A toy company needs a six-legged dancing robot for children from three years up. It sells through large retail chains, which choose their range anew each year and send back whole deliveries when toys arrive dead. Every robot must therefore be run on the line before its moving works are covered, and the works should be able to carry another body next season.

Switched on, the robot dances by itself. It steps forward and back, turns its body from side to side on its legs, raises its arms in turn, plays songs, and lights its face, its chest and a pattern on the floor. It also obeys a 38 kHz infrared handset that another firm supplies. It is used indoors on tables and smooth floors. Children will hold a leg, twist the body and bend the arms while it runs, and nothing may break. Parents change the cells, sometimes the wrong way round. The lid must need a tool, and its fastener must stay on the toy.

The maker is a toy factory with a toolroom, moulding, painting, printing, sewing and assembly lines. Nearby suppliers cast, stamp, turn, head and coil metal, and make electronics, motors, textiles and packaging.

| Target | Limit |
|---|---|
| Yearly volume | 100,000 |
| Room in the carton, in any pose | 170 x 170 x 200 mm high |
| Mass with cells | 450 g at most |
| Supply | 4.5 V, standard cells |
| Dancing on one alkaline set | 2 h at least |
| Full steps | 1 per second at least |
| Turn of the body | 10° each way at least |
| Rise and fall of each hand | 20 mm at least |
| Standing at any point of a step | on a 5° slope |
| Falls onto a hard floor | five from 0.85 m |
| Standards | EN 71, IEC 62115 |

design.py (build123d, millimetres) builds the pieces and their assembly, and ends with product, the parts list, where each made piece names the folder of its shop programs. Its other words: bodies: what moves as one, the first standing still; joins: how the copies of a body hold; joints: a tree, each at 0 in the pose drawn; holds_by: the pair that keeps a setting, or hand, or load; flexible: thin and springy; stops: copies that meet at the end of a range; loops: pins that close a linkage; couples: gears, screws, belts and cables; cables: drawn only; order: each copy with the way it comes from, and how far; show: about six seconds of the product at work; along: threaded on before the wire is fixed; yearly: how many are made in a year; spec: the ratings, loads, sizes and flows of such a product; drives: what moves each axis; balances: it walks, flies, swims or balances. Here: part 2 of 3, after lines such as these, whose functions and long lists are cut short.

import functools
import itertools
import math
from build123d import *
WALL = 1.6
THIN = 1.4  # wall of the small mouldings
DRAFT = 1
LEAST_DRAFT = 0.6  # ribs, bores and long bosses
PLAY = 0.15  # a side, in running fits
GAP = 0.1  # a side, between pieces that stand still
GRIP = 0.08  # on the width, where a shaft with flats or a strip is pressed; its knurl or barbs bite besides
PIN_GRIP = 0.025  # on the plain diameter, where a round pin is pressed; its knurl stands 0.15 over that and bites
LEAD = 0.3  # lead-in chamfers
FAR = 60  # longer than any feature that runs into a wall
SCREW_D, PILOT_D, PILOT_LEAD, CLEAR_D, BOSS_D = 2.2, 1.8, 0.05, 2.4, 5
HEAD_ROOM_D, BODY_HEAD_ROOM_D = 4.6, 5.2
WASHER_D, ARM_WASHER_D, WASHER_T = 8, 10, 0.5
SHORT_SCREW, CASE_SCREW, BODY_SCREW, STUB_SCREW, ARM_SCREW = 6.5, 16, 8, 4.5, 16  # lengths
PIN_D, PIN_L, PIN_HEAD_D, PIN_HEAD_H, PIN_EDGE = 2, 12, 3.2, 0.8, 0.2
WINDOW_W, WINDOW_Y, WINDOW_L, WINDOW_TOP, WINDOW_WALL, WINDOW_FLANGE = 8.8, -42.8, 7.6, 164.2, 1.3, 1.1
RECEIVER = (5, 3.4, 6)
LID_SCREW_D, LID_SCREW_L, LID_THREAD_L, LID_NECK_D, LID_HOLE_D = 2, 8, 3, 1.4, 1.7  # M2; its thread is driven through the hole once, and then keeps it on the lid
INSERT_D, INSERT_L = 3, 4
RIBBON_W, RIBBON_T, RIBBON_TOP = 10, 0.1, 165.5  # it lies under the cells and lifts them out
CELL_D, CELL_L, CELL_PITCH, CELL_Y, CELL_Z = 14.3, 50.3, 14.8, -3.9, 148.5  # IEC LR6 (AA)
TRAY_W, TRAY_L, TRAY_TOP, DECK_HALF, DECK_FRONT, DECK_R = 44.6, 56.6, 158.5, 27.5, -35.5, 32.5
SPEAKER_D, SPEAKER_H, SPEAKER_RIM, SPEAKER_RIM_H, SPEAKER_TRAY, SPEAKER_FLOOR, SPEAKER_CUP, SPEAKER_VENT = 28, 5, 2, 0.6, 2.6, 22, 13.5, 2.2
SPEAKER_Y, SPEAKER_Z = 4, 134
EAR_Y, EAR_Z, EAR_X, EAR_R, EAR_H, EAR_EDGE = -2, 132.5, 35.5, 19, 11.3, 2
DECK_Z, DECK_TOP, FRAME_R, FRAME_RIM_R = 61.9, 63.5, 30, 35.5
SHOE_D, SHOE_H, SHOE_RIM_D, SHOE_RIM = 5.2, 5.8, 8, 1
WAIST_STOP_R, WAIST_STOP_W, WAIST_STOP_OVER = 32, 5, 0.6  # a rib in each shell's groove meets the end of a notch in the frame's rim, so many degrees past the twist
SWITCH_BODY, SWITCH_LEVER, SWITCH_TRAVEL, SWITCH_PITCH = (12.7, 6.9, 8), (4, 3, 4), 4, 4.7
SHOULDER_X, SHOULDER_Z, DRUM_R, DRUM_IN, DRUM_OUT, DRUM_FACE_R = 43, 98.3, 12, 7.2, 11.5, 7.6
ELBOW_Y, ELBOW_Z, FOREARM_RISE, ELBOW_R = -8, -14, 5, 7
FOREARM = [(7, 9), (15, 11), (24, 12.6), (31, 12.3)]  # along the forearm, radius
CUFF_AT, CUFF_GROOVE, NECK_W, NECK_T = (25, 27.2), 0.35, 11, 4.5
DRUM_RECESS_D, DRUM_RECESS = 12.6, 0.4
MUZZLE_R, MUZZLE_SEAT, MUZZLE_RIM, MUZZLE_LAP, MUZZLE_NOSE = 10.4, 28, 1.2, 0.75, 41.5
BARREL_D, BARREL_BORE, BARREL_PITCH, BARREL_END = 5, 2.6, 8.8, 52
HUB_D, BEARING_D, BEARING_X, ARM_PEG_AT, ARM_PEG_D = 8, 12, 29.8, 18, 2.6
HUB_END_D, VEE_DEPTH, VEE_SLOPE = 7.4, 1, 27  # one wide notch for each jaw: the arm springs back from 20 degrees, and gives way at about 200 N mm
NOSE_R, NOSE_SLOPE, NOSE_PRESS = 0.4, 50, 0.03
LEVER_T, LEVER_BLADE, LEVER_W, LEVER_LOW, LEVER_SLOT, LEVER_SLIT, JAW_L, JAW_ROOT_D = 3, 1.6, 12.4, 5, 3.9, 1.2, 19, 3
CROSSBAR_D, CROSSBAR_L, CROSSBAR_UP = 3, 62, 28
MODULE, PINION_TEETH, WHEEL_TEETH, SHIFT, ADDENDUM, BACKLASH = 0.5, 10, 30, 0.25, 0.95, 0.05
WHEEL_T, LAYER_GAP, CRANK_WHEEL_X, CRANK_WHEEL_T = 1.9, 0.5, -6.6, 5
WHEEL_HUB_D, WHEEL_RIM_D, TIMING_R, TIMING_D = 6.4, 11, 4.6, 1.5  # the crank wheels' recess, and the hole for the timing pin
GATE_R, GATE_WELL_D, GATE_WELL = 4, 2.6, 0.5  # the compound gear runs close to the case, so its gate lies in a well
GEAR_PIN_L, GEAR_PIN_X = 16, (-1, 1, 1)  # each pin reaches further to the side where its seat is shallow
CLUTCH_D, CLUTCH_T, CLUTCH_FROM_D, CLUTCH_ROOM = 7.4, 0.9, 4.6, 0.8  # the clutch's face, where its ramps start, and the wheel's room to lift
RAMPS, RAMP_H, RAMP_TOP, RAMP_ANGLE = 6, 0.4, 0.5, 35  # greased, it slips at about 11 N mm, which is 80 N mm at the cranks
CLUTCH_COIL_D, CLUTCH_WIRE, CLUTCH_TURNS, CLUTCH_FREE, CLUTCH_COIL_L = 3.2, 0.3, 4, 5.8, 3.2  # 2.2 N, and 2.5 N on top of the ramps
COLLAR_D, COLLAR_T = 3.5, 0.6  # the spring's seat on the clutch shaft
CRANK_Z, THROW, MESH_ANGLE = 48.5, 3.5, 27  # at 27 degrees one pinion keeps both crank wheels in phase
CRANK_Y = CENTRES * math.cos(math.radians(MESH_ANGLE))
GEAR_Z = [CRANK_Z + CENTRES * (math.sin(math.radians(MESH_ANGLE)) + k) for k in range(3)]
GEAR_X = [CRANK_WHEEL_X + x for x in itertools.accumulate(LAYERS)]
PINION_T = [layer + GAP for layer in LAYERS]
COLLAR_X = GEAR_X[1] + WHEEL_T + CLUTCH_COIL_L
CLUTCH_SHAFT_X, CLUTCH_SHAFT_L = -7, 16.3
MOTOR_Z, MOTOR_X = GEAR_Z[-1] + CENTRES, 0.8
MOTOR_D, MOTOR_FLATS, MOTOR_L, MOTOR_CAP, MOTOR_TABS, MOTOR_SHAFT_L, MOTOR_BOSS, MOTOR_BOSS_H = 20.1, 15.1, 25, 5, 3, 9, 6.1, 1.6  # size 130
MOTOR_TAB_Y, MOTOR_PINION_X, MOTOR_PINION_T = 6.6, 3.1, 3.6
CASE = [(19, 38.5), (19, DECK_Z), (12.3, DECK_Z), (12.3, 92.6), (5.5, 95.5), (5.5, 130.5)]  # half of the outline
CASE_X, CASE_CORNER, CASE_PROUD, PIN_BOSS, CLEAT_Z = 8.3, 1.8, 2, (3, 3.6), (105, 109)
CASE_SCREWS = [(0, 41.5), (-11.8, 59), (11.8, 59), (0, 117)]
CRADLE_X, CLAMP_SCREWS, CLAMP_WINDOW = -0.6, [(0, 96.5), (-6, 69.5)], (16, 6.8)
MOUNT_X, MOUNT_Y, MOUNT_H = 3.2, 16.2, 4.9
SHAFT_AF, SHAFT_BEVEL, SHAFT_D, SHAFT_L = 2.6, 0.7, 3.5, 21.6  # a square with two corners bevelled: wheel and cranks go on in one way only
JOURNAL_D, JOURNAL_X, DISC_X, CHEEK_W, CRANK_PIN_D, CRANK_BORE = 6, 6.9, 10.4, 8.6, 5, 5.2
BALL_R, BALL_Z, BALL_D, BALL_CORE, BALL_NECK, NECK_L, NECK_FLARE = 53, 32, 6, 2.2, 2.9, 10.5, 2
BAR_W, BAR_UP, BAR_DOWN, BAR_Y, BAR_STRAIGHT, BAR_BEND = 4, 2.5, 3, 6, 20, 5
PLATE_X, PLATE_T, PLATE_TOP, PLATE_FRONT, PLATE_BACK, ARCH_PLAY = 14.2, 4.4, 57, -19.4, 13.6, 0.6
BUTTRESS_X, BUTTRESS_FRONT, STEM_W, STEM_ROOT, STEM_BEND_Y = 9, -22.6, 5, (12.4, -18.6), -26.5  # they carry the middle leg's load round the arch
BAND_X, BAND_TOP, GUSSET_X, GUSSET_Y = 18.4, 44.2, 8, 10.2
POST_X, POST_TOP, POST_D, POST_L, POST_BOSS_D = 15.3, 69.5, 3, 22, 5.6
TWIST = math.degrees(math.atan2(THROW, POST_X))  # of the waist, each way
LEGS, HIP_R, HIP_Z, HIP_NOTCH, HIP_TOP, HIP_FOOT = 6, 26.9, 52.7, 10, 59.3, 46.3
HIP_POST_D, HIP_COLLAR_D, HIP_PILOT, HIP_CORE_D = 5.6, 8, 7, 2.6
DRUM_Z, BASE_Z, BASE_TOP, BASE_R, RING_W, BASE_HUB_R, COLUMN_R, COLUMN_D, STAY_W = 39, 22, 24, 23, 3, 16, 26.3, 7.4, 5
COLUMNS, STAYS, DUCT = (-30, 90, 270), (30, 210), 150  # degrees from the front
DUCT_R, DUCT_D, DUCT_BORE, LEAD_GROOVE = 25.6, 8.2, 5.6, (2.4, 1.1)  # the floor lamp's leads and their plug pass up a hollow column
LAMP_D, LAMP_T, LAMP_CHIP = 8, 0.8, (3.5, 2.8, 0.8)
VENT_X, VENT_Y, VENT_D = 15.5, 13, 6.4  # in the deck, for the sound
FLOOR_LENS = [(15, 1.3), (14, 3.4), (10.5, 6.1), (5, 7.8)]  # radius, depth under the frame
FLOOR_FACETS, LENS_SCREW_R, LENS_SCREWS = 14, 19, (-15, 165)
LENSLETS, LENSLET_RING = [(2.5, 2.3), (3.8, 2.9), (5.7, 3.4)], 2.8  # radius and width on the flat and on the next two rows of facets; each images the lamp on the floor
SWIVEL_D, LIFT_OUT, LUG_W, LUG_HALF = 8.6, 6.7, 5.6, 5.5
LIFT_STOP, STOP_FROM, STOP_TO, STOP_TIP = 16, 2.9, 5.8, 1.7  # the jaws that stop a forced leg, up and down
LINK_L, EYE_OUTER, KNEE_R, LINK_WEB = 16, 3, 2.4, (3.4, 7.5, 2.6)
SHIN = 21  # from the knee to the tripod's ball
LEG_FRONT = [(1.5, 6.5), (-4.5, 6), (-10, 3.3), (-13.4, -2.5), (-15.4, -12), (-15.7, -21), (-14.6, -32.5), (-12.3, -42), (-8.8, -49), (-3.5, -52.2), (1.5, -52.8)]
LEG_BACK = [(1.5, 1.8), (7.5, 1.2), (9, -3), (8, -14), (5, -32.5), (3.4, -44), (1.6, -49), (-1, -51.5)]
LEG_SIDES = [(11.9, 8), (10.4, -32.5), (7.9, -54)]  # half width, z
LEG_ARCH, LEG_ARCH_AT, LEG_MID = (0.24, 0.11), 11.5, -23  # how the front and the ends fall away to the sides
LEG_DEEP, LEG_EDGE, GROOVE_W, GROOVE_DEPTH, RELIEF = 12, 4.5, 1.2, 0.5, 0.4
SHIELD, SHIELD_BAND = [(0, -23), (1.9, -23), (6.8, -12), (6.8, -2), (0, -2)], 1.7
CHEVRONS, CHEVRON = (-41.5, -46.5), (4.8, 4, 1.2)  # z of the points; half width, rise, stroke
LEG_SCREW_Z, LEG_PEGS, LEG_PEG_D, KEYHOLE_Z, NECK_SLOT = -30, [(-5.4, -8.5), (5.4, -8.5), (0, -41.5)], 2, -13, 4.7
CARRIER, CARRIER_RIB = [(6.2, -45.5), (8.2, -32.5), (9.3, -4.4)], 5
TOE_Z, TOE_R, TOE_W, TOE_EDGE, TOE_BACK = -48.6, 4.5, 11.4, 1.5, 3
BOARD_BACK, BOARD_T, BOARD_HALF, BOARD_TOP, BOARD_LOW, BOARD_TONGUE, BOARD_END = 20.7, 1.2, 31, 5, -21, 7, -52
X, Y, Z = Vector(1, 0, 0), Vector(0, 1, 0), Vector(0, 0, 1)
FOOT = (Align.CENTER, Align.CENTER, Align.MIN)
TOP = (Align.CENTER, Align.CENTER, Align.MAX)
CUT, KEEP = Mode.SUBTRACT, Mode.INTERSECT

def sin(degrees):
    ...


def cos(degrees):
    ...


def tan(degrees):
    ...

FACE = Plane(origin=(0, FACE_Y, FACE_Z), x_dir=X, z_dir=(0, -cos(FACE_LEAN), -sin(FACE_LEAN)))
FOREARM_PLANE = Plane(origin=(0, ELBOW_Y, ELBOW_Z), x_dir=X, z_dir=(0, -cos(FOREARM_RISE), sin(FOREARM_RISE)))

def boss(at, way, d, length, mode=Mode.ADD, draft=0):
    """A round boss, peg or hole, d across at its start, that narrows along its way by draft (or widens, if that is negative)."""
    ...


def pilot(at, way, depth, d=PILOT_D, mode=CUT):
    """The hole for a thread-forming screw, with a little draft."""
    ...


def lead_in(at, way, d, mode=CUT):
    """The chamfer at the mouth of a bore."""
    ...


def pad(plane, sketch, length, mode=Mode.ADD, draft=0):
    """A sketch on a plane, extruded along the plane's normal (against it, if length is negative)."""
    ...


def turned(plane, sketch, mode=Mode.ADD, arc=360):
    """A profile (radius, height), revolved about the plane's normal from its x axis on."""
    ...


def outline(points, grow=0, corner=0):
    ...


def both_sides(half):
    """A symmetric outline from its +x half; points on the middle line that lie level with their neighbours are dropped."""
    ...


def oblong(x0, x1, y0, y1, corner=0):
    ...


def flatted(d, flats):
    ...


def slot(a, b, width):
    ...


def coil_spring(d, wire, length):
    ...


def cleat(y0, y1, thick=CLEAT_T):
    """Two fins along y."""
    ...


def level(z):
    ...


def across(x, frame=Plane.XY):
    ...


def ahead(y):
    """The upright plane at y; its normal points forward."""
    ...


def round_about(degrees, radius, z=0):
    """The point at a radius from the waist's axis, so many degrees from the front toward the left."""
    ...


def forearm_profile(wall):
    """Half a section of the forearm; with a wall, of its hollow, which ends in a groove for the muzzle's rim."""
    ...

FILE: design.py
def arm_body(outer, wall=0):
    """The skin of the arm's outer or inner half: shoulder drum, neck and forearm. With a wall, its hollow."""
    r = DRUM_R - wall
    with BuildPart() as half:
        with BuildSketch(Plane.XY):
            with BuildLine():
                if outer:
                    Polyline((DRUM_OUT - wall, DRUM_FACE_R - wall / 2), (DRUM_OUT - wall, 0), (0, 0), (0, r), (3, r - GAP))
                    TangentArc((3, r - GAP), (DRUM_OUT - wall, DRUM_FACE_R - wall / 2), tangent=(3, -GAP))
                else:
                    Polyline((0, 0), (0, r), (DRUM_IN - wall - 1.5, r - 2 * GAP), (DRUM_IN - wall, r - 1.2), (DRUM_IN - wall, 0), close=True)
            make_face()
        revolve(axis=Axis.X)
        turned(Plane(FOREARM_PLANE.location * Rot(0, 0, -90)), forearm_profile(wall), arc=180)
        pad(Plane.YZ, slot((ELBOW_Y / 3, ELBOW_Z / 3), (ELBOW_Y - 2, ELBOW_Z), NECK_W - 2 * wall), NECK_T - wall, draft=3 * DRAFT)
    return half.part


def vees(radius, slope, tip=0):
    """Two wedges that point at the shoulder's axis from the front and the back. Their points lie at a radius, and their flanks rise by slope."""
    reach = VEE_DEPTH + LEAD + tip
    with BuildSketch() as wedges:
        for s in (-1, 1):
            add(outline([(s * radius, 0), *[(s * (radius + reach), side * reach / tan(slope)) for side in (-1, 1)]]))
        if tip:
            fillet(wedges.vertices().sort_by_distance((0, 0, 0))[:2], tip)
    return wedges.sketch


ARM_PEG = FOREARM_PLANE.from_local_coords((0, 0, ARM_PEG_AT))


def arm_half(outer):
    with BuildPart() as half:
        add(arm_body(outer))
        add(arm_body(outer, THIN), mode=CUT)
        # A flat in the groove keeps the muzzle from turning
        pad(FOREARM_PLANE.offset(MUZZLE_SEAT - 0.5), oblong(MUZZLE_R + GAP + 0.05, MUZZLE_R + 1, -4.5, 4.5), MUZZLE_RIM + 1)
        reach = FOREARM[1][1] - 0.2
        if outer:
            boss((DRUM_OUT, 0, 0), -X, DRUM_RECESS_D, DRUM_RECESS, CUT, 30)
            # The shoulder screw's boss and the forearm's socket
            boss((THIN - DRUM_IN, 0, 0), X, BOSS_D - 0.3, DRUM_IN + DRUM_OUT - 1.5 * THIN, draft=-LEAST_DRAFT)
            pilot((THIN - DRUM_IN, 0, 0), X, DRUM_IN + DRUM_OUT - 2 * THIN - DRUM_RECESS)
            boss(ARM_PEG, X, BOSS_D, reach, draft=-LEAST_DRAFT)
            boss(ARM_PEG, X, ARM_PEG_D + GAP, reach - 1, CUT)
            lead_in(ARM_PEG, X, ARM_PEG_D + GAP)
        else:  # the hub with notches for the lever, and the forearm's peg
            shoulder = SHOULDER_X - BEARING_X + GAP
            boss((DRUM_IN, 0, 0), X, HUB_D, shoulder - DRUM_IN, draft=LEAST_DRAFT)
            boss((shoulder, 0, 0), X, HUB_END_D, LEVER_T + PLAY, draft=LEAST_DRAFT)
            pad(across(shoulder), vees(HUB_END_D / 2 - VEE_DEPTH, VEE_SLOPE), LEVER_T + PLAY, CUT)
            boss((shoulder + LEVER_T + PLAY, 0, 0), -X, CLEAR_D, shoulder, CUT, -LEAST_DRAFT)
            boss(ARM_PEG, X, ARM_PEG_D + 0.8, reach, draft=-LEAST_DRAFT)
            boss(ARM_PEG, -X, ARM_PEG_D, 3)
            chamfer(half.edges().group_by(Axis.X)[0], LEAD)
    return half.part


def mirrored(part):
    with BuildPart() as other:
        add(part)
        mirror(about=Plane.YZ, mode=Mode.REPLACE)
    return other.part


def make_left_arm_outer():
    return arm_half(True)


def make_left_arm_inner():
    return mirrored(arm_half(False))


def make_right_arm_outer():
    return mirrored(arm_half(True))


def make_right_arm_inner():
    return arm_half(False)


def muzzle_dome(wall):
    with BuildSketch() as profile:
        with BuildLine():
            r, nose, start = MUZZLE_R - wall, MUZZLE_NOSE - wall, MUZZLE_SEAT + MUZZLE_RIM + 2.5
            Polyline((0, nose), (0, MUZZLE_SEAT), (r, MUZZLE_SEAT), (r - GAP, start))
            TangentArc((0, nose), (r - GAP, start), tangent=(1, 0))
        make_face()
    return profile.sketch


def make_muzzle():
    with BuildPart() as muzzle:
        turned(Plane.XY, muzzle_dome(0))
        pad(level(MUZZLE_SEAT), Rot(0, 0, 90) * flatted(2 * (MUZZLE_R + MUZZLE_LAP), 2 * MUZZLE_R + GAP), MUZZLE_RIM)
        barrels = [(x * BARREL_PITCH / 2, y * BARREL_PITCH / 2) for x in (-1, 1) for y in (-1, 1)]
        for x, y in barrels:
            boss((x, y, BARREL_END), -Z, BARREL_D - 0.2, BARREL_END - MUZZLE_SEAT - 4, draft=-LEAST_DRAFT)
        fillet(muzzle.edges().group_by(Axis.Z)[-1], 0.5)
        for x, y in barrels:
            boss((x, y, BARREL_END), -Z, BARREL_BORE, BARREL_END - MUZZLE_NOSE + 1, CUT, LEAST_DRAFT)
        turned(Plane.XY, muzzle_dome(THIN), CUT)
    return muzzle.part


def make_shoulder_lever():
    """Inside the torso. Its fork straddles the gearbox's crossbar. The noses of its two jaws lie in the hub's notches."""
    point = HUB_END_D / 2 - VEE_DEPTH - NOSE_PRESS + NOSE_R / cos(VEE_SLOPE) - NOSE_R / cos(NOSE_SLOPE)
    with BuildPart() as lever:
        with BuildSketch(Plane.YZ):
            add(oblong(-LEVER_W / 2, LEVER_W / 2, 0, CROSSBAR_UP + 4.5, 1.5))
            add(slot((0, CROSSBAR_UP), (0, CROSSBAR_UP + 6), LEVER_SLOT), mode=CUT)
        extrude(amount=LEVER_BLADE)
        pad(Plane.YZ, oblong(-LEVER_W / 2, LEVER_W / 2, -LEVER_LOW, CROSSBAR_UP - LEVER_SLOT / 2 - LEAD, LEVER_LOW - 1), LEVER_T)
        with BuildSketch(Plane.YZ):
            Circle(HUB_END_D / 2 + GAP)
            add(slot((0, -LEVER_LOW), (0, JAW_L), LEVER_SLIT))
            with Locations((0, JAW_L)):
                Circle(JAW_ROOT_D / 2)
            add(vees(point, NOSE_SLOPE, NOSE_R), mode=CUT)
        extrude(amount=LEVER_T, mode=CUT)
    return lever.part


def make_waist_shoe():
    """A bush on the tripod's post, the same either way up. Its rim lies on the deck, under the torso's fork. The lower end runs in the deck's slot,
    which keeps the tripod upright both ways, and the upper end in the fork."""
    with BuildPart() as shoe:
        r, end, bore = SHOE_D / 2, SHOE_H / 2, (POST_D + PLAY) / 2
        half = [(bore, end - LEAD), (bore + LEAD / 2, end), (r - LEAD, end), (r, end - LEAD), (r, SHOE_RIM / 2), (SHOE_RIM_D / 2, SHOE_RIM / 2)]
        turned(Plane.XY, outline(half + [(x, -z) for x, z in half[::-1]]))
    return shoe.part


# Gearbox. Gears and cranks are drawn about z, the case as it stands.


def teeth(count, shift):
    """An involute gear of 20 degrees, with a tooth on +x."""
    pitch = MODULE * count / 2
    base, tip, root = pitch * cos(20), pitch + MODULE * (ADDENDUM + shift), pitch - MODULE * (1.25 - shift)
    thick = MODULE * (math.pi / 2 + 2 * shift * tan(20)) - BACKLASH

    def point(radius, tooth, side):
        roll = math.acos(base / max(radius, base))
        turn = 2 * math.pi * tooth / count + side * (thick / (2 * pitch) + tan(20) - math.radians(20) - math.tan(roll) + roll)
        return radius * math.cos(turn), radius * math.sin(turn)

    with BuildSketch() as gear:
        with BuildLine():
            for k in range(count):
                for side in (-1, 1):
                    Line(point(root, k, side), point(base, k, side))
                    ThreePointArc(*[point(r, k, side) for r in (base, (base + tip) / 2, tip)])
                Line(point(tip, k, -1), point(tip, k, 1))
                Line(point(root, k, 1), point(root, k + 1, -1))
        make_face()
    return gear.sketch


def shaft_section(grow=0):
    """Its corners, in turn; the bevelled side faces +y."""
    a = SHAFT_AF / 2 + grow
    return both_sides([(a, -a), (a, a - SHAFT_BEVEL), (a - SHAFT_BEVEL, a)])


def make_motor_pinion():
    with BuildPart() as pinion:
        pad(Plane.XY, teeth(PINION_TEETH, SHIFT), MOTOR_PINION_T)
        boss((0, 0, 0), Z, PIN_D - PIN_GRIP, MOTOR_PINION_T, CUT)
        lead_in((0, 0, 0), Z, PIN_D - PIN_GRIP)
    return pinion.part


def stage(k):
    """The pinion of a stage, counted from the cranks, under its wheel."""
    with BuildPart() as gear:
        pad(Plane.XY, teeth(WHEEL_TEETH, -SHIFT), WHEEL_T)
        pad(Plane.XY, teeth(PINION_TEETH, SHIFT), -PINION_T[k])
        boss((0, 0, -PINION_T[k]), Z, PIN_D + PLAY, PINION_T[k] + WHEEL_T, CUT)
        lead_in((0, 0, -PINION_T[k]), Z, PIN_D + PLAY)
    return gear.part


def make_output_gear():
    return stage(0)


def make_compound_gear():
    with BuildPart() as gear:
        add(stage(2))
        boss((GATE_R, 0, WHEEL_T), -Z, GATE_WELL_D, GATE_WELL, CUT, 30)
    return gear.part


def ramps(grow=0):
    """The ridges on the clutch's face, or with grow the grooves that they lie in."""
    high = RAMP_H + grow
    section = outline(both_sides([((RAMP_TOP + grow) / 2 + RAMP_H / tan(RAMP_ANGLE), 0), ((RAMP_TOP - grow) / 2, high)]))
    with BuildPart() as ridges:
        for k in range(RAMPS):
            pad(across(CLUTCH_FROM_D / 2 - 2 * grow, Plane.XY.rotated((0, 0, 360 * k / RAMPS))), section, CLUTCH_D)
        boss((0, 0, 0), Z, CLUTCH_D - 0.4 + 4 * grow, high, KEEP)
    return ridges.part


def make_clutch_pinion():
    """Pressed on the clutch shaft. The spring holds the wheel on its ramps."""
    with BuildPart() as pinion:
        pad(Plane.XY, teeth(PINION_TEETH, SHIFT), -PINION_T[1])
        boss((0, 0, 0), -Z, CLUTCH_D, CLUTCH_T)
        add(ramps())
        boss((0, 0, 0), -Z, PIN_D - PIN_GRIP, PINION_T[1], CUT)
        lead_in((0, 0, 0), -Z, PIN_D - PIN_GRIP)
    return pinion.part


def make_clutch_wheel():
    """Loose on the clutch shaft, whose knurl its bore clears; the pinion's ramps centre it. If the legs are blocked or forced, it rides over them against the spring, either way."""
    with BuildPart() as wheel:
        pad(Plane.XY, teeth(WHEEL_TEETH, -SHIFT), WHEEL_T)
        add(ramps(GAP), mode=CUT)
        boss((0, 0, 0), Z, PIN_D + 2 * GAP, WHEEL_T, CUT)
    return wheel.part


def clutch_shaft_profile():
    """Half a section, from its point up."""
    seat, plain = COLLAR_X - CLUTCH_SHAFT_X, pin_profile(CLUTCH_SHAFT_L)
    return [*plain[:3], (PIN_D / 2, seat), (COLLAR_D / 2, seat), (COLLAR_D / 2, seat + COLLAR_T), (PIN_D / 2, seat + COLLAR_T), *plain[3:]]


def make_clutch_shaft():
    """Turns in the case. It is knurled under the pinion, so the spring's force stays between pinion and collar."""
    with BuildPart() as shaft:
        turned(Plane.XY, outline(clutch_shaft_profile()))
    return shaft.part


def make_clutch_spring():
    return coil_spring(CLUTCH_COIL_D, CLUTCH_WIRE, CLUTCH_COIL_L)


def make_crank_wheel():
    """Two pins through the timing holes of wheels and case hold both crankshafts in phase while the other gears go in and the case is closed."""
    with BuildPart() as wheel:
        pad(Plane.XY, teeth(WHEEL_TEETH, -SHIFT), CRANK_WHEEL_T)
        boss((0, 0, 0), Z, WHEEL_RIM_D + GAP, CRANK_WHEEL_T - WHEEL_T, CUT, DRAFT)
        boss((0, 0, 0), Z, WHEEL_HUB_D - GAP, CRANK_WHEEL_T - WHEEL_T, draft=-DRAFT)
        pad(Plane.XY, outline(shaft_section(-GRIP / 2)), CRANK_WHEEL_T, CUT)
        lead_in((0, 0, 0), Z, SHAFT_AF + 2 * GAP)
        boss((0, -TIMING_R, 0), Z, TIMING_D, CRANK_WHEEL_T, CUT)
    return wheel.part


def make_crankshaft():
    """Its corners are knurled, and hold the wheel and the cranks against sliding off."""
    with BuildPart() as shaft:
        pad(Plane.XY, outline(shaft_section()), SHAFT_L)
        turned(Plane.XY, outline(pin_profile(SHAFT_L, SHAFT_D)), KEEP)
    return shaft.part


PLATE_HALF = PLATE_T / 2 - (CRANK_Z - BALL_Z) * tan(LEAST_DRAFT)  # the tripod's plate at the crank pins
CRANK_FACE, CRANK_END = PLATE_X - PLATE_T / 2 - GAP, PLATE_X + PLATE_HALF + PLAY


def make_crank():
    with BuildPart() as crank:
        boss((0, 0, JOURNAL_X), Z, JOURNAL_D, DISC_X - JOURNAL_X)
        pad(level(DISC_X), slot((0, 0), (-THROW, 0), CHEEK_W), CRANK_FACE - DISC_X)
        boss((-THROW, 0, CRANK_FACE), Z, CRANK_PIN_D, CRANK_END - CRANK_FACE)
        chamfer(crank.edges().group_by(Axis.Z)[0] + crank.edges().group_by(Axis.Z)[-1], LEAD)
        pad(level(JOURNAL_X), outline(shaft_section(-GRIP / 2)), SHAFT_L / 2 + GAP - JOURNAL_X, CUT)
        lead_in((0, 0, JOURNAL_X), Z, SHAFT_AF + 2 * GAP)
        boss((-THROW, 0, CRANK_END), -Z, PILOT_D, STUB_SCREW + 0.5, CUT)
    return crank.part


def case_outline(wall=0):
    return outline(both_sides(CASE), -wall, CASE_CORNER - wall / 2)


def motor_outline(grow):
    return Pos(0, MOTOR_Z) * flatted(MOTOR_D + 2 * grow, MOTOR_FLATS + 2 * grow)


def case_half(s):
    """What both halves of the gearbox share; s is 1 for the left and -1 for the right."""
    inside = CASE_X - THIN
    with BuildPart() as half:
        pad(Plane.YZ, case_outline(), s * CASE_X, draft=DRAFT)
        pad(Plane.YZ, case_outline(THIN), s * inside, CUT, DRAFT)
        for y in (-CRANK_Y, CRANK_Y):  # crank bearings
            pad(across(s * CASE_X), slot((y, CRANK_Z), (y, CRANK_Z - 2), CHEEK_W + 0.4), s * (DISC_X - PLAY - CASE_X), draft=DRAFT)
            boss((s * inside, y, CRANK_Z - TIMING_R), s * X, TIMING_D, DISC_X, CUT)
            boss((s * inside, y, CRANK_Z), s * X, JOURNAL_D + PLAY, DISC_X, CUT, -LEAST_DRAFT)
            lead_in((s * (DISC_X - PLAY), y, CRANK_Z), -s * X, JOURNAL_D + 2 * PLAY)
        for k in (0, 2) if s > 0 else (0, 1, 2):  # seats for the gear pins and the clutch shaft, which also set each gear's layer
            z, end = GEAR_Z[k], GEAR_X[k] + WHEEL_T + GAP if s > 0 else GEAR_X[k] - PINION_T[k] - GAP
            pad(across(end), slot((-PIN_BOSS[0] / 2, z), (PIN_BOSS[0] / 2, z), PIN_BOSS[1]), s * (inside + GAP) - end, draft=-LEAST_DRAFT)
            if s * GEAR_PIN_X[k] > 0:
                boss((s * CASE_X, 0, z), s * X, BOSS_D - 0.2, CASE_PROUD, draft=DRAFT)
            boss((end, 0, z), s * X, PIN_D + (GAP if k == 1 else 0.05), GEAR_PIN_L / 2 + GAP + s * (GEAR_PIN_X[k] - end), CUT)
            lead_in((end, 0, z), s * X, PIN_D)
        for y, z in CASE_SCREWS:
            boss((0, y, z), s * X, BOSS_D - 0.2, inside + GAP, draft=-LEAST_DRAFT)
            pilot((0, y, z), s * X, CASE_X, CLEAR_D + GAP if s > 0 else PILOT_D)
        # A block under the shoulder takes a screw from the frame's deck
        y0, y1 = sorted((s * (MOUNT_Y - 2.3), s * (CASE[1][0] - 0.7)))
        pad(Plane.YZ, oblong(y0, y1, DECK_Z - MOUNT_H, DECK_Z - 0.7), s * (inside + GAP), draft=-LEAST_DRAFT)
        boss((s * MOUNT_X, s * MOUNT_Y, DECK_Z), -Z, PILOT_D, MOUNT_H + 0.5, CUT)
        pad(across(s * CASE_X), cleat(*CLEAT_Z), s * CASE_PROUD)  # here the leads leave for the torso
        # The crossbar's seat at the top of the mast
        boss((s * (CASE_X - CROSSBAR_D), 0, SHOULDER_Z + CROSSBAR_UP), s * X, CROSSBAR_D + 3, CROSSBAR_D - THIN / 2, draft=-DRAFT)
        boss((0, 0, SHOULDER_Z + CROSSBAR_UP), s * X, CROSSBAR_D - PIN_GRIP, CASE_X, CUT)
        lead_in((s * CASE_X, 0, SHOULDER_Z + CROSSBAR_UP), -s * X, CROSSBAR_D - PIN_GRIP)
    return half.part


def make_left_gearbox_half():
    with BuildPart() as half:
        add(case_half(1))
        boss((0, 0, MOTOR_Z), X, PIN_D + 1, CASE_X, CUT)  # the end of the motor's shaft runs clear
        boss((CASE_X, 0, GEAR_Z[1]), X, COLLAR_D + 3, CASE_PROUD, draft=DRAFT)  # the clutch shaft's bearing, with room for its collar
        boss((0, 0, GEAR_Z[1]), X, COLLAR_D + 0.6, COLLAR_X + COLLAR_T + GAP, CUT)
        boss((0, 0, GEAR_Z[1]), X, PIN_D + GAP, CLUTCH_SHAFT_X + CLUTCH_SHAFT_L + GAP, CUT)
        for y in (-6.5, 6.5):  # stops for the motor's face
            pad(across(MOTOR_X), oblong(y - 0.6, y + 0.6, MOTOR_Z - 2, MOTOR_Z + 4), CASE_X - THIN - MOTOR_X + GAP, draft=-DRAFT)
    return half.part


def make_right_gearbox_half():
    with BuildPart() as half:
        add(case_half(-1))
        pad(across(CRADLE_X), motor_outline(THIN), THIN - CASE_X, draft=-LEAST_DRAFT)
        for y, z in CLAMP_SCREWS:
            boss((CRADLE_X, y, z), -X, BOSS_D - 0.2, CASE_X - THIN, draft=-LEAST_DRAFT)
            boss((0, y, z), -X, PILOT_D - GAP, CASE_X, CUT, -LEAST_DRAFT)
        pad(across(CRADLE_X + GAP), motor_outline(GAP / 2), -CASE_X, CUT, -LEAST_DRAFT)
        boss((0, 0, GEAR_Z[-1]), -X, PIN_D + 0.05, GEAR_PIN_L / 2 + GAP - GEAR_PIN_X[-1], CUT)
    return half.part


def make_motor_cap():
    depth = MOTOR_L - MOTOR_X - CASE_X
    with BuildPart() as cap:
        pad(across(-CASE_X), motor_outline(0.3 + THIN), -depth - THIN, draft=DRAFT)
        for y, z in CLAMP_SCREWS:
            pad(across(-CASE_X), slot((y, z), (y, (z + MOTOR_Z) / 2), BOSS_D + 0.6), -WALL)
            boss((-CASE_X, y, z), -X, CLEAR_D, WALL, CUT)
        pad(across(-CASE_X), motor_outline(0.3), -depth, CUT, LEAST_DRAFT)
        pad(across(-CASE_X - depth), Pos(0, MOTOR_Z) * oblong(-CLAMP_WINDOW[0] / 2, CLAMP_WINDOW[0] / 2, -CLAMP_WINDOW[1] / 2, CLAMP_WINDOW[1] / 2, 1), -THIN, CUT)
    return cap.part


# Tripod: the left one, which carries the front leg and the two legs behind. The right one is the same piece, turned round.

ARCH_R = 2 * THROW + ARCH_PLAY  # the other tripod's bar circles within the arch

ARCH_FRONT, ARCH_BACK, ARCH_TOP = -BAR_Y - BAR_W / 2 - ARCH_R, -BAR_Y + BAR_W / 2 + ARCH_R, BALL_Z + BAR_UP + ARCH_R
TRIPOD_LEGS = (0, 120, 240)


def arch():
    with BuildSketch() as opening:
        Polygon((ARCH_FRONT - 0.4, BALL_Z - 10), (ARCH_BACK + 0.4, BALL_Z - 10), (ARCH_BACK, ARCH_TOP), (ARCH_FRONT, ARCH_TOP), align=None)
        fillet(opening.vertices().group_by(Axis.Y)[-1], ARCH_R)
    return opening.sketch


def bar_section(wide):
    return outline(both_sides([(wide / 2 - GAP, -BAR_DOWN), (wide / 2, 0), (wide / 2 - GAP, BAR_UP)]))


def crank_room():
    """All that the cranks' cheeks and the gearbox's bearings sweep beside the plate; it widens upward."""
    reach = CHEEK_W / 2 + THROW + 0.6
    with BuildSketch() as room:
        add(slot((-CRANK_Y, CRANK_Z - 2), (FRAME_R, CRANK_Z - 2), 2 * reach))
        Polygon((-CRANK_Y - reach, CRANK_Z - 2), (FRAME_R, CRANK_Z - 2), (FRAME_R, FAR), (-CRANK_Y - reach - 0.3, FAR), align=None)
        add(oblong(-BAR_Y - THROW, FRAME_R, BALL_Z, CRANK_Z))
    return room.sketch


def make_tripod():
    knee, tip = round_about(120, FRAME_R + 1), round_about(120, BALL_R - NECK_L)
    bar = [(tip.X, tip.Y), (knee.X, knee.Y), (BAR_STRAIGHT, BAR_Y)]
    stem = [STEM_ROOT, (0, STEM_BEND_Y), (0, NECK_L - BALL_R)]
    with BuildPart() as tripod:
        # The plate that hangs on the two crank pins, with a buttress inside the arch's front leg
        x0, x1 = PLATE_X - PLATE_T / 2, PLATE_X + PLATE_T / 2
        plan = [(x1, PLATE_FRONT), (x1, PLATE_BACK), (BUTTRESS_X, PLATE_BACK), (BUTTRESS_X, BUTTRESS_FRONT), (x0, BUTTRESS_FRONT + 1)]
        pad(level(BALL_Z), outline(plan), PLATE_TOP - BALL_Z, draft=LEAST_DRAFT)
        with BuildPart(mode=CUT):
            pad(Plane.YZ, crank_room(), PLATE_X)
            pad(level(BALL_Z), oblong(x0, x1, -FAR, FAR), FAR, CUT, LEAST_DRAFT)
        # A band along the arch's outside, under the crank screws
        band = [(PLATE_X, PLATE_FRONT + 1), (BAND_X, PLATE_FRONT + 2), (BAND_X, BAR_Y), (PLATE_X, BAR_Y + 3)]
        pad(level(BALL_Z), outline(band), BAND_TOP - BALL_Z, draft=LEAST_DRAFT)
        pad(Plane.YZ, arch(), FRAME_R, CUT)
        # A gusset where the bar leaves the plate for the far side
        for high in (BAR_UP, -BAR_DOWN):
            pad(level(BALL_Z), outline([(-GUSSET_X, BAR_Y), (BAND_X, BAR_Y), (PLATE_X, GUSSET_Y), (GUSSET_X, GUSSET_Y)]), high, draft=2 * DRAFT)
        # The bar to the two side legs, and the stem to the middle leg
        for points, wide in ((bar + [(-x, y) for x, y in bar[::-1]], BAR_W), (stem, STEM_W)):
            with BuildLine(level(BALL_Z)) as path:
                FilletPolyline(*points, radius=BAR_BEND)
            line = path.wire()
            sweep(Plane(origin=line @ 0, x_dir=Z.cross(line % 0), z_dir=line % 0) * bar_section(wide), line)
        for degrees in TRIPOD_LEGS:
            ball = round_about(degrees, BALL_R, BALL_Z)
            boss(ball, -round_about(degrees, 1), BALL_NECK, NECK_L + 1, draft=-NECK_FLARE)
            with Locations(ball):
                Sphere(BALL_D / 2)
                Cylinder(BALL_CORE / 2, BALL_D, mode=CUT)
        boss((POST_X, 0, PLATE_TOP), -Z, POST_BOSS_D, PLATE_TOP - BAND_TOP + GAP, draft=-LEAST_DRAFT)
        boss((POST_X, 0, PLATE_TOP), -Z, POST_D - PIN_GRIP, PLATE_TOP - POST_TOP + POST_L, CUT)
        lead_in((POST_X, 0, PLATE_TOP), -Z, POST_D - PIN_GRIP)
        for y in (-CRANK_Y, CRANK_Y):
            boss((0, y, CRANK_Z), X, CRANK_BORE, FRAME_R, CUT)
            lead_in((PLATE_X - PLATE_HALF - GAP, y, CRANK_Z), X, CRANK_BORE + GAP)
    return tripod.part


# Frame


def leg_planes(z=0):
    return [Plane(Pos(0, 0, z) * Rot(0, 0, 360 * k / LEGS)) for k in range(LEGS)]


def make_upper_frame():
    with BuildPart() as frame:
        boss((0, 0, DECK_Z), -Z, 2 * FRAME_R, DECK_Z - DRUM_Z, draft=LEAST_DRAFT)
        boss((0, 0, DECK_Z), -Z, 2 * (FRAME_R - WALL - 0.2), DECK_Z - DRUM_Z, CUT, -LEAST_DRAFT)
        for plane in leg_planes(HIP_TOP):
            pad(plane, oblong(-HIP_NOTCH / 2, HIP_NOTCH / 2, -FRAME_R - 2, -BASE_R), DRUM_Z - HIP_TOP, CUT, -DRAFT)
            boss(plane.from_local_coords((0, -HIP_R, 0)), Z, HIP_COLLAR_D, DECK_Z - HIP_TOP)
        boss((0, 0, DECK_Z), -Z, 2 * FRAME_R, DECK_Z - DRUM_Z, KEEP, LEAST_DRAFT)
        boss((0, 0, DECK_Z), Z, 2 * FRAME_RIM_R, DECK_TOP - DECK_Z)
        for k in range(LEGS):  # hip posts
            at = round_about(360 * k / LEGS, HIP_R, HIP_FOOT)
            boss(at, Z, HIP_POST_D, HIP_TOP - HIP_FOOT, draft=-LEAST_DRAFT)
            pilot(at, Z, HIP_PILOT)
            boss(at + Z * (DECK_TOP - HIP_FOOT), -Z, HIP_CORE_D, DECK_TOP - HIP_FOOT - HIP_PILOT - WALL, CUT, LEAST_DRAFT)
        for degrees in COLUMNS:
            at = round_about(degrees, COLUMN_R, DRUM_Z)
            boss(at, Z, BOSS_D, DECK_Z - DRUM_Z, draft=-LEAST_DRAFT)
            pilot(at, Z, 10)
            boss(at + Z * (DECK_TOP - DRUM_Z), -Z, 3, DECK_TOP - DRUM_Z - 10 - WALL, CUT, LEAST_DRAFT)
        duct = round_about(DUCT, DUCT_R, DRUM_Z)
        boss(duct, Z, DUCT_D - 0.2, DECK_Z - DRUM_Z, draft=-LEAST_DRAFT)
        boss(duct, Z, DUCT_BORE, DECK_TOP - DRUM_Z, CUT, -LEAST_DRAFT)
        # The deck's opening for the gearbox, its slots for the shoes, its screw holes and vents, and the notches for the waist's stops
        corners = [Vector(r, WAIST_STOP_W / 2).rotate(Axis.Z, TWIST + WAIST_STOP_OVER) for r in (FRAME_R - 2, FRAME_RIM_R + 3)]
        with BuildSketch(level(DECK_Z)):
            with PolarLocations(0, 2):
                add(outline([(p.X, s * p.Y) for s in (1, -1) for p in corners[::s]]))
            Circle(WAIST_STOP_R - 2 * PLAY, mode=CUT)
            RectangleRounded(2 * CASE_X + 5, 2 * CASE[2][0] + 2.2, 1)
            with Locations((-POST_X, 0), (POST_X, 0)):
                SlotCenterToCenter(2 * (THROW + 2 * PLAY), SHOE_D + PLAY, rotation=90)
            with Locations((MOUNT_X, MOUNT_Y), (-MOUNT_X, -MOUNT_Y)):
                Circle(CLEAR_D / 2)
            with GridLocations(2 * VENT_X, 2 * VENT_Y, 2, 2):
                Circle(VENT_D / 2)
        extrude(amount=WALL, mode=CUT)
    return frame.part


def make_lower_frame():
    high, duct = DRUM_Z - BASE_Z, round_about(DUCT, DUCT_R, BASE_Z)
    with BuildPart() as frame:
        with BuildSketch(level(BASE_Z)):
            Circle(BASE_R)
            Circle(BASE_R - RING_W, mode=CUT)
            Circle(BASE_HUB_R)
            for spokes, radius in (((*COLUMNS, *STAYS), COLUMN_R), ((DUCT,), DUCT_R), (LENS_SCREWS, LENS_SCREW_R)):
                for degrees in spokes:
                    at = round_about(degrees, radius)
                    add(slot((0, 0), (at.X, at.Y), COLUMN_D - 1))
        extrude(amount=BASE_TOP - BASE_Z)
        for degrees in COLUMNS:
            at = round_about(degrees, COLUMN_R, BASE_Z)
            boss(at, Z, COLUMN_D, high, draft=LEAST_DRAFT)
            boss(at, Z, HEAD_ROOM_D + 0.3, high - THIN, CUT, LEAST_DRAFT)
            boss(at, Z, CLEAR_D, high, CUT)
        for degrees in STAYS:
            pad(Plane(Pos(0, 0, BASE_Z) * Rot(0, 0, degrees)), oblong(-STAY_W / 2, STAY_W / 2, -FRAME_R, WALL - FRAME_R), high, draft=LEAST_DRAFT)
        for degrees in LENS_SCREWS:
            at = round_about(degrees, LENS_SCREW_R, BASE_Z)
            boss(at, Z, BOSS_D - 0.2, 6, draft=DRAFT)
            pilot(at, Z, 6)
        # The floor lamp's seat, and the way of its leads: under the base, where the lens covers them, and up the duct
        boss(duct, Z, DUCT_D + 0.2, high, draft=LEAST_DRAFT)
        boss(duct, Z, DUCT_BORE + 0.4, high, CUT, LEAST_DRAFT)
        boss((0, 0, BASE_Z), Z, LAMP_D + 2 * GAP, LEAD_GROOVE[1], CUT)
        pad(level(BASE_Z), slot((0, 0), (duct.X, duct.Y), LEAD_GROOVE[0]), LEAD_GROOVE[1], CUT)
    return frame.part


def faceted(wall):
    """The floor lens's dome, or with a wall its hollow."""
    rings = [(FLOOR_LENS[0][0] + GAP, 0), *FLOOR_LENS]
    with BuildPart() as dome:
        for radius, depth in rings:
            with BuildSketch(level(-depth * (1 - wall / FLOOR_LENS[-1][1]))):
                RegularPolygon(radius * (1 - wall / FLOOR_LENS[0][0]), FLOOR_FACETS)
        loft(ruled=True)
    return dome.part


def lenslet(at, way, radius, wide):
    """A spherical cap on a face."""
    rim = math.degrees(math.acos(wide / 2 / radius))
    with Locations(Plane(origin=at - way * GAP / 4, z_dir=way)):
        Sphere(radius, arc_size1=rim, align=FOOT)


def make_floor_lens():
    hollow = faceted(THIN)
    with BuildPart() as lens:
        add(faceted(0))
        for degrees in LENS_SCREWS:
            at = round_about(degrees, LENS_SCREW_R)
            pad(Plane.XY, slot((at.X / 2, at.Y / 2), (at.X, at.Y), BOSS_D + 0.6), -THIN)
        duct = round_about(DUCT, DUCT_R)
        pad(Plane.XY, slot((duct.X / 2, duct.Y / 2), (duct.X, duct.Y), DUCT_D - 1), -THIN)  # the cover of the lamp's leads
        for degrees in LENS_SCREWS:
            boss(round_about(degrees, LENS_SCREW_R), -Z, CLEAR_D, THIN, CUT)
        add(hollow, mode=CUT)
        rows = hollow.faces().group_by(Axis.Z)
        for facets, size in zip(rows, LENSLETS):
            for facet in facets:
                lenslet(facet.center(), -facet.normal_at(), *size)
        for k in range(FLOOR_FACETS // 2):
            lenslet(rows[0][0].center() + round_about(720 * k / FLOOR_FACETS, LENSLET_RING), Z, *LENSLETS[0])
    return lens.part


# Legs


def make_hip_swivel():
    """Turns on the frame's hip post, and carries the pin of the leg's link, whose web swings between its jaws. Its origin lies level with that pin."""
    up, down = HIP_TOP - PLAY - HIP_Z, HIP_Z - HIP_FOOT - PLAY
    root, tip = (Vector(reach, LINK_WEB[2] / 2).rotate(Axis.Z, LIFT_STOP) for reach in (STOP_FROM, STOP_TO))
    jaw = [(root.X, root.Y), (tip.X, tip.Y), (tip.X, tip.Y + STOP_TIP), (root.X, LUG_HALF), (1 - LIFT_OUT, LUG_HALF)]
    with BuildPart() as swivel:
        boss((0, 0, -down), Z, SWIVEL_D, up + down)
        pad(across(-LUG_W / 2), outline([(-LIFT_OUT - out, s * z) for s in (1, -1) for out, z in jaw[::s]], corner=0.4), LUG_W)
        boss((0, 0, -down), Z, HIP_POST_D + 0.25, up + down, CUT, -LEAST_DRAFT)
        boss((-LUG_W / 2, -LIFT_OUT, 0), X, PIN_D - PIN_GRIP, LUG_W, CUT)
        lead_in((0, 0, up), -Z, HIP_POST_D + 0.5)
        lead_in((LUG_W / 2, -LIFT_OUT, 0), -X, PIN_D - PIN_GRIP)
    return swivel.part


def make_leg_link():
    """If the leg is forced sideways, the eyes at the hip meet the frame's drum."""
    inner, taper = LUG_W / 2 + PLAY, math.degrees(math.asin((EYE_OUTER - KNEE_R) / LINK_L))
    with BuildSketch() as side:
        with BuildLine():
            hip = CenterArc((0, 0), EYE_OUTER, -90 - taper, 180 + 2 * taper)
            knee = CenterArc((-LINK_L, 0), KNEE_R, 90 + taper, 180 - 2 * taper)
            Line(hip @ 1, knee @ 0)
            Line(knee @ 1, hip @ 0)
        make_face()
    with BuildPart() as link:
        for x in (inner, -PIN_L / 2):
            pad(across(x), side.sketch, PIN_L / 2 - inner)
        pad(level(-LINK_WEB[2] / 2), oblong(-inner, inner, -LINK_WEB[1], -LINK_WEB[0]), LINK_WEB[2])
        for y in (0, -LINK_L):
            boss((-PIN_L / 2, y, 0), X, PIN_D + 2 * GAP, PIN_L, CUT)
            lead_in((PIN_L / 2, y, 0), -X, PIN_D + 2 * GAP)
    return link.part


def pin_profile(length, d=PIN_D, head=False):
    """Half a section of a pin, from its point up."""
    r, edge, rim, top = d / 2, PIN_EDGE, PIN_HEAD_D / 2, length + PIN_HEAD_H
    end = [(r, length), (rim, length), (rim, top - edge), (rim - edge, top), (0, top)] if head else [(r, length - edge), (r - edge, length), (0, length)]
    return [(0, 0), (r - edge, 0), (r, edge), *end]


def make_leg_pin():
    """Knurled where it sits in the lug of the swivel or of the carrier."""
    with BuildPart() as pin:
        turned(Plane.XY, outline(pin_profile(PIN_L + PLAY, head=True)))
    return pin.part


def make_waist_post():
    """Knurled where it sits in the tripod."""
    with BuildPart() as post:
        turned(Plane.XY, outline(pin_profile(POST_L, POST_D)))
    return post.part


def make_crossbar():
    """Knurled where it sits in the gearbox."""
    with BuildPart() as bar:
        turned(Plane.XY, outline(pin_profile(CROSSBAR_L, CROSSBAR_D)))
    return bar.part


@functools.cache
def leg_front(inset):
    """The leg's arched front, before its sides are cut: a loft across its width."""
    (back, top), (_, bottom) = LEG_FRONT[0], LEG_FRONT[-1]
    long, deep = top - LEG_MID, back - min(y for y, z in LEG_FRONT)
    profile = [*[(back + run, top + run * tan(1.5)) for run in (12, 6)], *LEG_FRONT, *[(back + run, bottom - run * tan(1.5)) for run in (6, 12)]]
    knots = list(itertools.accumulate(map(math.dist, profile, profile[1:]), initial=0))
    with BuildPart() as front:
        for x in (-14, 0, 14):
            fall = (x / LEG_ARCH_AT) ** 2
            fy, fz = (1 - arch * fall - inset * (1 + 0.2 * fall) / size for arch, size in zip(LEG_ARCH, (deep, long)))
            points = [Vector(back + (y - back) * (fy if y < back else 1), LEG_MID + (z - LEG_MID) * fz) for y, z in profile]
            with BuildSketch(across(x)):
                with BuildLine():
                    add(Edge.make_spline(points, parameters=knots))
                    Line(points[-1], points[0])
                make_face()
        loft()
    return front.part


@functools.cache
def leg_body(inset):
    with BuildPart() as body:
        for y in (LEG_DEEP, -18):
            with BuildSketch(ahead(y)):
                with BuildLine():
                    sides = [ThreePointArc(*[(s * (w - inset + (y - LEG_DEEP) * tan(DRAFT)), z) for w, z in LEG_SIDES]) for s in (-1, 1)]
                    for end in (0, 1):
                        Line(sides[0] @ end, sides[1] @ end)
                make_face()
        loft()
        add(leg_front(inset), mode=KEEP)
        fillet(body.edges().sort_by(SortBy.LENGTH)[-2:], LEG_EDGE - inset)
    return body.part


def leg_back():
    """All that lies behind the shell's open edge."""
    with BuildPart() as back:
        with BuildSketch(Plane.YZ) as side:
            Polygon((FAR, FAR), (LEG_BACK[0][0], FAR), *LEG_BACK, (LEG_BACK[-1][0] - 1, -FAR), (LEG_BACK[-1][0] - 1, -2 * FAR), (FAR, -2 * FAR), align=None)
            fillet([v for v in side.vertices() if any(abs(v.X - y) + abs(v.Y - z) < 0.01 for y, z in LEG_BACK[1:-1])], 2.5)
        extrude(amount=FAR, both=True)
    return back.part


@functools.cache
def leg_outside():
    with BuildPart() as groove:
        z = LEG_SIDES[1][1]
        pad(ahead(12), oblong(-15, 15, z - GROOVE_W / 4, z + GROOVE_W / 4), 30, draft=-LEAST_DRAFT)
        add(leg_body(GROOVE_DEPTH), mode=CUT)
    with BuildPart() as relief:  # the shield's border and two chevrons
        wide, rise, stroke = CHEVRON
        with BuildSketch(ahead(-4)):
            add(outline(both_sides(SHIELD), corner=1))
            add(outline(both_sides(SHIELD), -SHIELD_BAND), mode=CUT)
            for z in CHEVRONS:
                add(outline(both_sides([(0, z - stroke), (wide, z + rise - stroke), (wide, z + rise), (0, z)])))
        extrude(amount=15)
        add(leg_front(-RELIEF), mode=KEEP)
    with BuildPart() as skin:
        add(leg_body(0))
        add(relief.part)
        add(groove.part, mode=CUT)
    return skin.part


@functools.cache
def leg_room():
    """The shell's hollow, less what closes on the carrier: the ball's cup, three pegs and the screw's boss."""
    with BuildPart() as room:
        add(leg_body(THIN))
        pad(ahead(12), oblong(-TOE_W / 2 - 0.6, TOE_W / 2 + 0.6, TOE_Z - TOE_R - 3, TOE_Z + TOE_R), 12 + TOE_R + 2 * PLAY, draft=DRAFT)
        boss((0, 0, -SHIN), -Y, BALL_D + 2.2, 20, CUT, -LEAST_DRAFT)
        boss((0, 0, -SHIN), -Y, BALL_D - 1, 13, draft=LEAST_DRAFT)
        with Locations(Location((0, 0, -SHIN), (0, 0, 90))):
            Sphere(BALL_D / 2 + PLAY)
        boss((0, 0, LEG_SCREW_Z), -Y, BOSS_D - 0.2, 20, CUT, -LEAST_DRAFT)
        pilot((0, 1, LEG_SCREW_Z), -Y, 13, mode=Mode.ADD)
        for x, z in LEG_PEGS:
            boss((x, 0, z), -Y, LEG_PEG_D + 0.7, 20, CUT, -LEAST_DRAFT)
            boss((x, 0, z), Y, LEG_PEG_D, WALL, CUT)
    return room.part


def make_leg_shell():
    with BuildPart() as shell:
        add(leg_outside())
        add(leg_room(), mode=CUT)
        add(leg_back(), mode=CUT)
    return shell.part


def make_leg_carrier():
    """The black back of the leg: it hangs on the knee's pin, and with the shell it closes round the tripod's ball.
    Its toe is hard and slick, because the middle foot of a tripod takes a longer step than the other two, and must slide."""
    (x0, z0), (x1, z1), (x2, z2) = CARRIER
    edge = [(x0, z0), (x1, z1), (x2 - GAP, z2 - 1)]
    with BuildPart() as carrier:
        turned(Plane(origin=(0, 0, TOE_Z), x_dir=Z, z_dir=X), outline([(0, -TOE_W / 2), *[(TOE_R, s * (TOE_W / 2 - GAP)) for s in (-1, 1)], (0, TOE_W / 2)]))
        fillet(carrier.edges().filter_by(GeomType.CIRCLE), TOE_EDGE)
        split(bisect_by=ahead(TOE_BACK))
        pad(Plane.XZ, outline(both_sides(CARRIER)), -WALL)
        pad(ahead(TOE_BACK), oblong(WALL - TOE_W / 2, TOE_W / 2 - WALL, TOE_Z - TOE_R + 2, TOE_Z + TOE_R - 2, 1), TOE_BACK + TOE_R / 2, CUT, DRAFT)
        pad(across(-LUG_W / 2), slot((0, 0), (0, z2), 2 * KNEE_R), LUG_W)
        boss((-LUG_W / 2, 0, 0), X, PIN_D - PIN_GRIP, LUG_W, CUT)
        lead_in((LUG_W / 2, 0, 0), -X, PIN_D - PIN_GRIP)
        for s in (-1, 1):  # ribs along its edges, behind and inside the shell
            pad(ahead(WALL), slot((s * (x1 - 0.8), z1), (s * (x2 - 0.8), z2 - 1), 1.2), -2, draft=2 * DRAFT)
            pad(Plane.XZ, outline([(s * (x - inset), z) for inset, way in ((0.2, 1), (0.2 + THIN, -1)) for x, z in edge[::way]]), CARRIER_RIB, draft=DRAFT)
        turned(Plane(origin=(0, 0, -SHIN), x_dir=X, z_dir=Y), quarter(BALL_D / 2 + PLAY + THIN))
        turned(Plane(origin=(0, 0, -SHIN), x_dir=X, z_dir=Y), quarter(BALL_D / 2 + PLAY), CUT)
        # The ball goes in through a keyhole
        pad(Plane.XZ, slot((0, -SHIN), (0, KEYHOLE_Z), NECK_SLOT), -BALL_D, CUT)
        boss((0, 0, KEYHOLE_Z), Y, BALL_D + 0.8, BALL_D, CUT)
        boss((0, 0, LEG_SCREW_Z), Y, CLEAR_D, WALL, CUT)
        for x, z in LEG_PEGS:
            boss((x, 0, z), Y, LEG_PEG_D + 2 * GAP, WALL, CUT)
    return carrier.part


def quarter(radius):
    with BuildSketch() as sketch:
        Circle(radius)
        Rectangle(radius + 1, radius + 1, align=Align.MIN, mode=KEEP)
    return sketch.sketch


# Bought parts


def pan_screw(d, shank, washer=0):
    """A pan head with a cross recess, on half a section of its shank; washer is the diameter of its washer head, if it has one."""
    r, high = 0.95 * d, 0.83 * d + (WASHER_T / 2 if washer else 0)
    with BuildPart() as screw:
        rim = [(washer / 2, 0), (washer / 2, WASHER_T), (r, WASHER_T)] if washer else [(r, 0)]
        turned(Plane.XY, outline([*shank, *rim, (r, high - 0.35 * d), (0.64 * d, high), (0, high)]))
        for turn in (0, 90):
            with Locations(Location((0, 0, high), (0, 0, turn))):
                Box(d, 0.22 * d, 0.8 * d, mode=CUT)
    return screw.part


def tapping_screw(d, length, washer=0):
    return pan_screw(d, [(0, -length), (0.1 * d, -length), (d / 2, 0.8 * d - length), (d / 2, 0)], washer)


def make_lid_screw():
    r, neck, tip, end = LID_SCREW_D / 2, LID_NECK_D / 2, -LID_SCREW_L, LID_THREAD_L - LID_SCREW_L
    return pan_screw(LID_SCREW_D, [(0, tip), (r - LEAD, tip), (r, tip + LEAD), (r, end), (neck, end), (neck, 0)])


def make_lid_insert():
    with BuildPart() as insert:
        boss((0, 0, 0), -Z, INSERT_D, INSERT_L)
        boss((0, 0, 0), -Z, LID_SCREW_D, INSERT_L, CUT)
    return insert.part


def make_pull_ribbon():
    """One end is glued to the tray's floor; the other stands up beside the last cell."""
    with BuildPart() as ribbon:
        with BuildSketch(ahead(RIBBON_W / 2)):
            with BuildLine():
                ends = []
                for r in (CELL_D / 2, CELL_D / 2 + RIBBON_T):
                    bend = CenterArc((CELL_PITCH, CELL_Z), r, -90, 90)
                    ends.append((Line(bend @ 0, (1 - TRAY_W / 2, CELL_Z - r)) @ 1, Line(bend @ 1, (CELL_PITCH + r, RIBBON_TOP)) @ 1))
                for a, b in zip(*ends):
                    Line(a, b)
            make_face()
        extrude(amount=RIBBON_W, dir=-Y)
    return ribbon.part


def steel_pin(d, length):
    with BuildPart() as pin:
        Cylinder(d / 2, length, align=FOOT)
        chamfer(pin.edges().filter_by(GeomType.CIRCLE), d / 10)
    return pin.part


def make_motor():
    with BuildPart() as motor:
        pad(Plane.XY, flatted(MOTOR_D, MOTOR_FLATS), MOTOR_CAP - MOTOR_L)
        fillet(motor.edges().group_by(Axis.Z)[-1], 0.9)
        pad(level(MOTOR_CAP - MOTOR_L), flatted(MOTOR_D - 1, MOTOR_FLATS - 1), -MOTOR_CAP)
        boss((0, 0, 0), Z, MOTOR_BOSS, MOTOR_BOSS_H)
        boss((0, 0, MOTOR_BOSS_H), -Z, PIN_D + 0.04, 2 * MOTOR_BOSS_H + 1, CUT)
        boss((0, 0, -MOTOR_L), -Z, MOTOR_BOSS, MOTOR_TABS / 2)
        with Locations((-MOTOR_TAB_Y, 0, -MOTOR_L), (MOTOR_TAB_Y, 0, -MOTOR_L)):
            Box(0.4, 2, MOTOR_TABS, align=TOP)
    return motor.part


def make_motor_shaft():
    with BuildPart() as shaft:
        boss((0, 0, -MOTOR_BOSS_H - 0.9), Z, PIN_D, MOTOR_SHAFT_L + MOTOR_BOSS_H + 0.9)
        chamfer(shaft.edges().group_by(Axis.Z)[-1], 0.2)
    return shaft.part


def make_motor_capacitor():
    with BuildPart() as capacitor:
        Cylinder(2, 1.8)
        fillet(capacitor.edges().filter_by(GeomType.CIRCLE), 0.6)
        boss((0.2 - MOTOR_TAB_Y, 0, 0), X, 0.5, 2 * MOTOR_TAB_Y - 0.4)
    return capacitor.part


def make_cell():
    with BuildPart() as cell:
        Cylinder(CELL_D / 2, CELL_L - 1.2, align=FOOT)
        chamfer(cell.edges().filter_by(GeomType.CIRCLE), 0.45)
        boss((0, 0, CELL_L), -Z, 5.1, 1.2)
    return cell.part


def make_floor_lamp():
    with BuildPart() as lamp:
        boss((0, 0, 0), Z, LAMP_D, LAMP_T)
        with Locations((0, 0, LAMP_T)):
            Box(*LAMP_CHIP, align=FOOT)
    return lamp.part


def make_receiver():
    with BuildPart() as receiver:
        Box(*RECEIVER, align=TOP)
        with Locations(*[(x, 0, -RECEIVER[2]) for x in (-1.8, 0, 1.8)]):
            Box(0.5, 0.4, 2, align=TOP)
    return receiver.part


def make_switch_body():
    long, wide, high = SWITCH_BODY
    with BuildPart() as body:
        Box(long - 0.4, wide - 0.4, high, align=FOOT)
        with Locations((0, 0, high)):
            Box(long, wide, high - 0.8, align=TOP)
            Box(SWITCH_LEVER[0] + SWITCH_TRAVEL + 0.2, SWITCH_LEVER[1] + 0.2, 2, mode=CUT)
        with Locations(*[(k * SWITCH_PITCH, 0, 0) for k in (-1, 0, 1)]):
            Box(1.2, 0.4, 3.2, align=TOP)
    return body.part


def make_switch_lever():
    with BuildPart() as lever:
        with Locations((-SWITCH_TRAVEL / 2, 0, SWITCH_BODY[2] - 0.95)):
            Box(*SWITCH_LEVER[:2], SWITCH_LEVER[2] + 0.95, align=FOOT)
    return lever.part


def make_speaker_basket():
    a, b, g = SPEAKER_D / 2 - SPEAKER_RIM - 0.8, SPEAKER_FLOOR / 2, -SPEAKER_RIM_H
    with BuildPart() as basket:
        turned(Plane.XY, outline([(0, -SPEAKER_TRAY), (b, -SPEAKER_TRAY), (a, g), (SPEAKER_D / 2, g), (SPEAKER_D / 2, g - 0.5), (a + 0.5, g - 0.5), (b + 0.4, -SPEAKER_TRAY - 0.5), (0, -SPEAKER_TRAY - 0.5)]))
        with PolarLocations((SPEAKER_CUP + SPEAKER_FLOOR) / 4, 6):
            Cylinder(SPEAKER_VENT / 2, 4 * SPEAKER_H, mode=CUT)
        boss((0, 0, -SPEAKER_H), Z, SPEAKER_CUP, SPEAKER_H - SPEAKER_TRAY)
        with Locations((0, -(SPEAKER_FLOOR + SPEAKER_CUP) / 4, -SPEAKER_TRAY - 0.5)):
            Box(5, 3.6, 0.8, align=TOP)  # terminal board
    return basket.part


def make_speaker_cone():
    a, g, c, low = SPEAKER_D / 2 - SPEAKER_RIM, -SPEAKER_RIM_H, SPEAKER_CUP * 0.36, 0.6 - SPEAKER_TRAY
    with BuildPart() as cone:  # with its gasket
        turned(Plane.XY, outline([(0, low + 1.2), (c, low), (a - 2.8, g), (SPEAKER_D / 2, g), (SPEAKER_D / 2, 0), (a, 0), (a, g + 0.25), (a - 2.8, g + 0.25), (c, low + 0.25), (0, low + 1.45)]))
    return cone.part



CHASSIS = Rot(0, 0, TWIST)
SIDES = {"left": CHASSIS, "right": CHASSIS * Rot(0, 0, 180)}
FORWARD = Pos(0, -THROW, 0)
LEVER_X = BEARING_X - GAP - LEVER_T
FORK_AT = Vector(LEVER_X + LEVER_BLADE / 2, (LEVER_X + LEVER_BLADE / 2) * tan(TWIST), CROSSBAR_UP)
SWING = math.degrees(math.atan2(FORK_AT.Y, CROSSBAR_UP))
LEFT_ARM = Pos(SHOULDER_X, 0, SHOULDER_Z) * Rot(-SWING, 0, 0)
RIGHT_ARM = Pos(-SHOULDER_X, 0, SHOULDER_Z) * Rot(SWING, 0, 0)
LEFT_LEVER = Pos(LEVER_X, 0, SHOULDER_Z) * Rot(-SWING, 0, 0)
RIGHT_LEVER = Rot(0, 0, 180) * LEFT_LEVER
LEFT_EAR, RIGHT_EAR = Pos(EAR_X, EAR_Y, EAR_Z), Pos(-EAR_X, EAR_Y, EAR_Z) * Rot(0, 0, 180)
BOARD = FACE.location * Pos(0, 0, -BOARD_BACK)
WINDOW = Pos(0, WINDOW_Y, WINDOW_TOP)
RECEIVER_AT = WINDOW * Pos(0, WINDOW_L / 2 - WINDOW_WALL - RECEIVER[1] / 2, -WINDOW_WALL)
SPEAKER = Pos(0, SPEAKER_Y, SPEAKER_Z) * Rot(0, 180, 0)
LAMP = CHASSIS * Pos(0, 0, BASE_Z + LEAD_GROOVE[1]) * Rot(0, 0, DUCT) * Rot(0, 180, 0)


def leg_angles(k, crank=0):
    """A leg's sweep, lift and knee angles at a crank angle: its seat lies on its tripod's ball."""
    turn = 360 * k / LEGS
    throw = Y.rotate(Axis.X, crank) * (THROW if k % 2 else -THROW)
    ball = (round_about(turn, BALL_R, BALL_Z) + throw).rotate(Axis.Z, -turn) - round_about(0, HIP_R, HIP_Z)
    out, down = math.hypot(ball.X, ball.Y) - LIFT_OUT, -ball.Z
    span = math.hypot(out, down)
    lift = math.degrees(math.acos((LINK_L**2 + span**2 - SHIN**2) / (2 * LINK_L * span)) - math.atan2(down, out))
    splay = math.degrees(math.atan2(out - LINK_L * cos(lift), down + LINK_L * sin(lift)))
    return {"sweep": math.degrees(math.atan2(ball.X, -ball.Y)), "lift": -lift, "knee": lift - splay}


def leg_pose(k):
    """Where the swivel, the link and the leg stand."""
    angles = leg_angles(k)
    swivel = CHASSIS * Rot(0, 0, 360 * k / LEGS) * Pos(0, -HIP_R, HIP_Z) * Rot(0, 0, angles["sweep"])
    link = swivel * Pos(0, -LIFT_OUT, 0) * Rot(angles["lift"], 0, 0)
    return swivel, link, link * Pos(0, -LINK_L, 0) * Rot(angles["knee"], 0, 0)


SWIVELS, LINKS, KNEES = zip(*[leg_pose(k) for k in range(LEGS)])
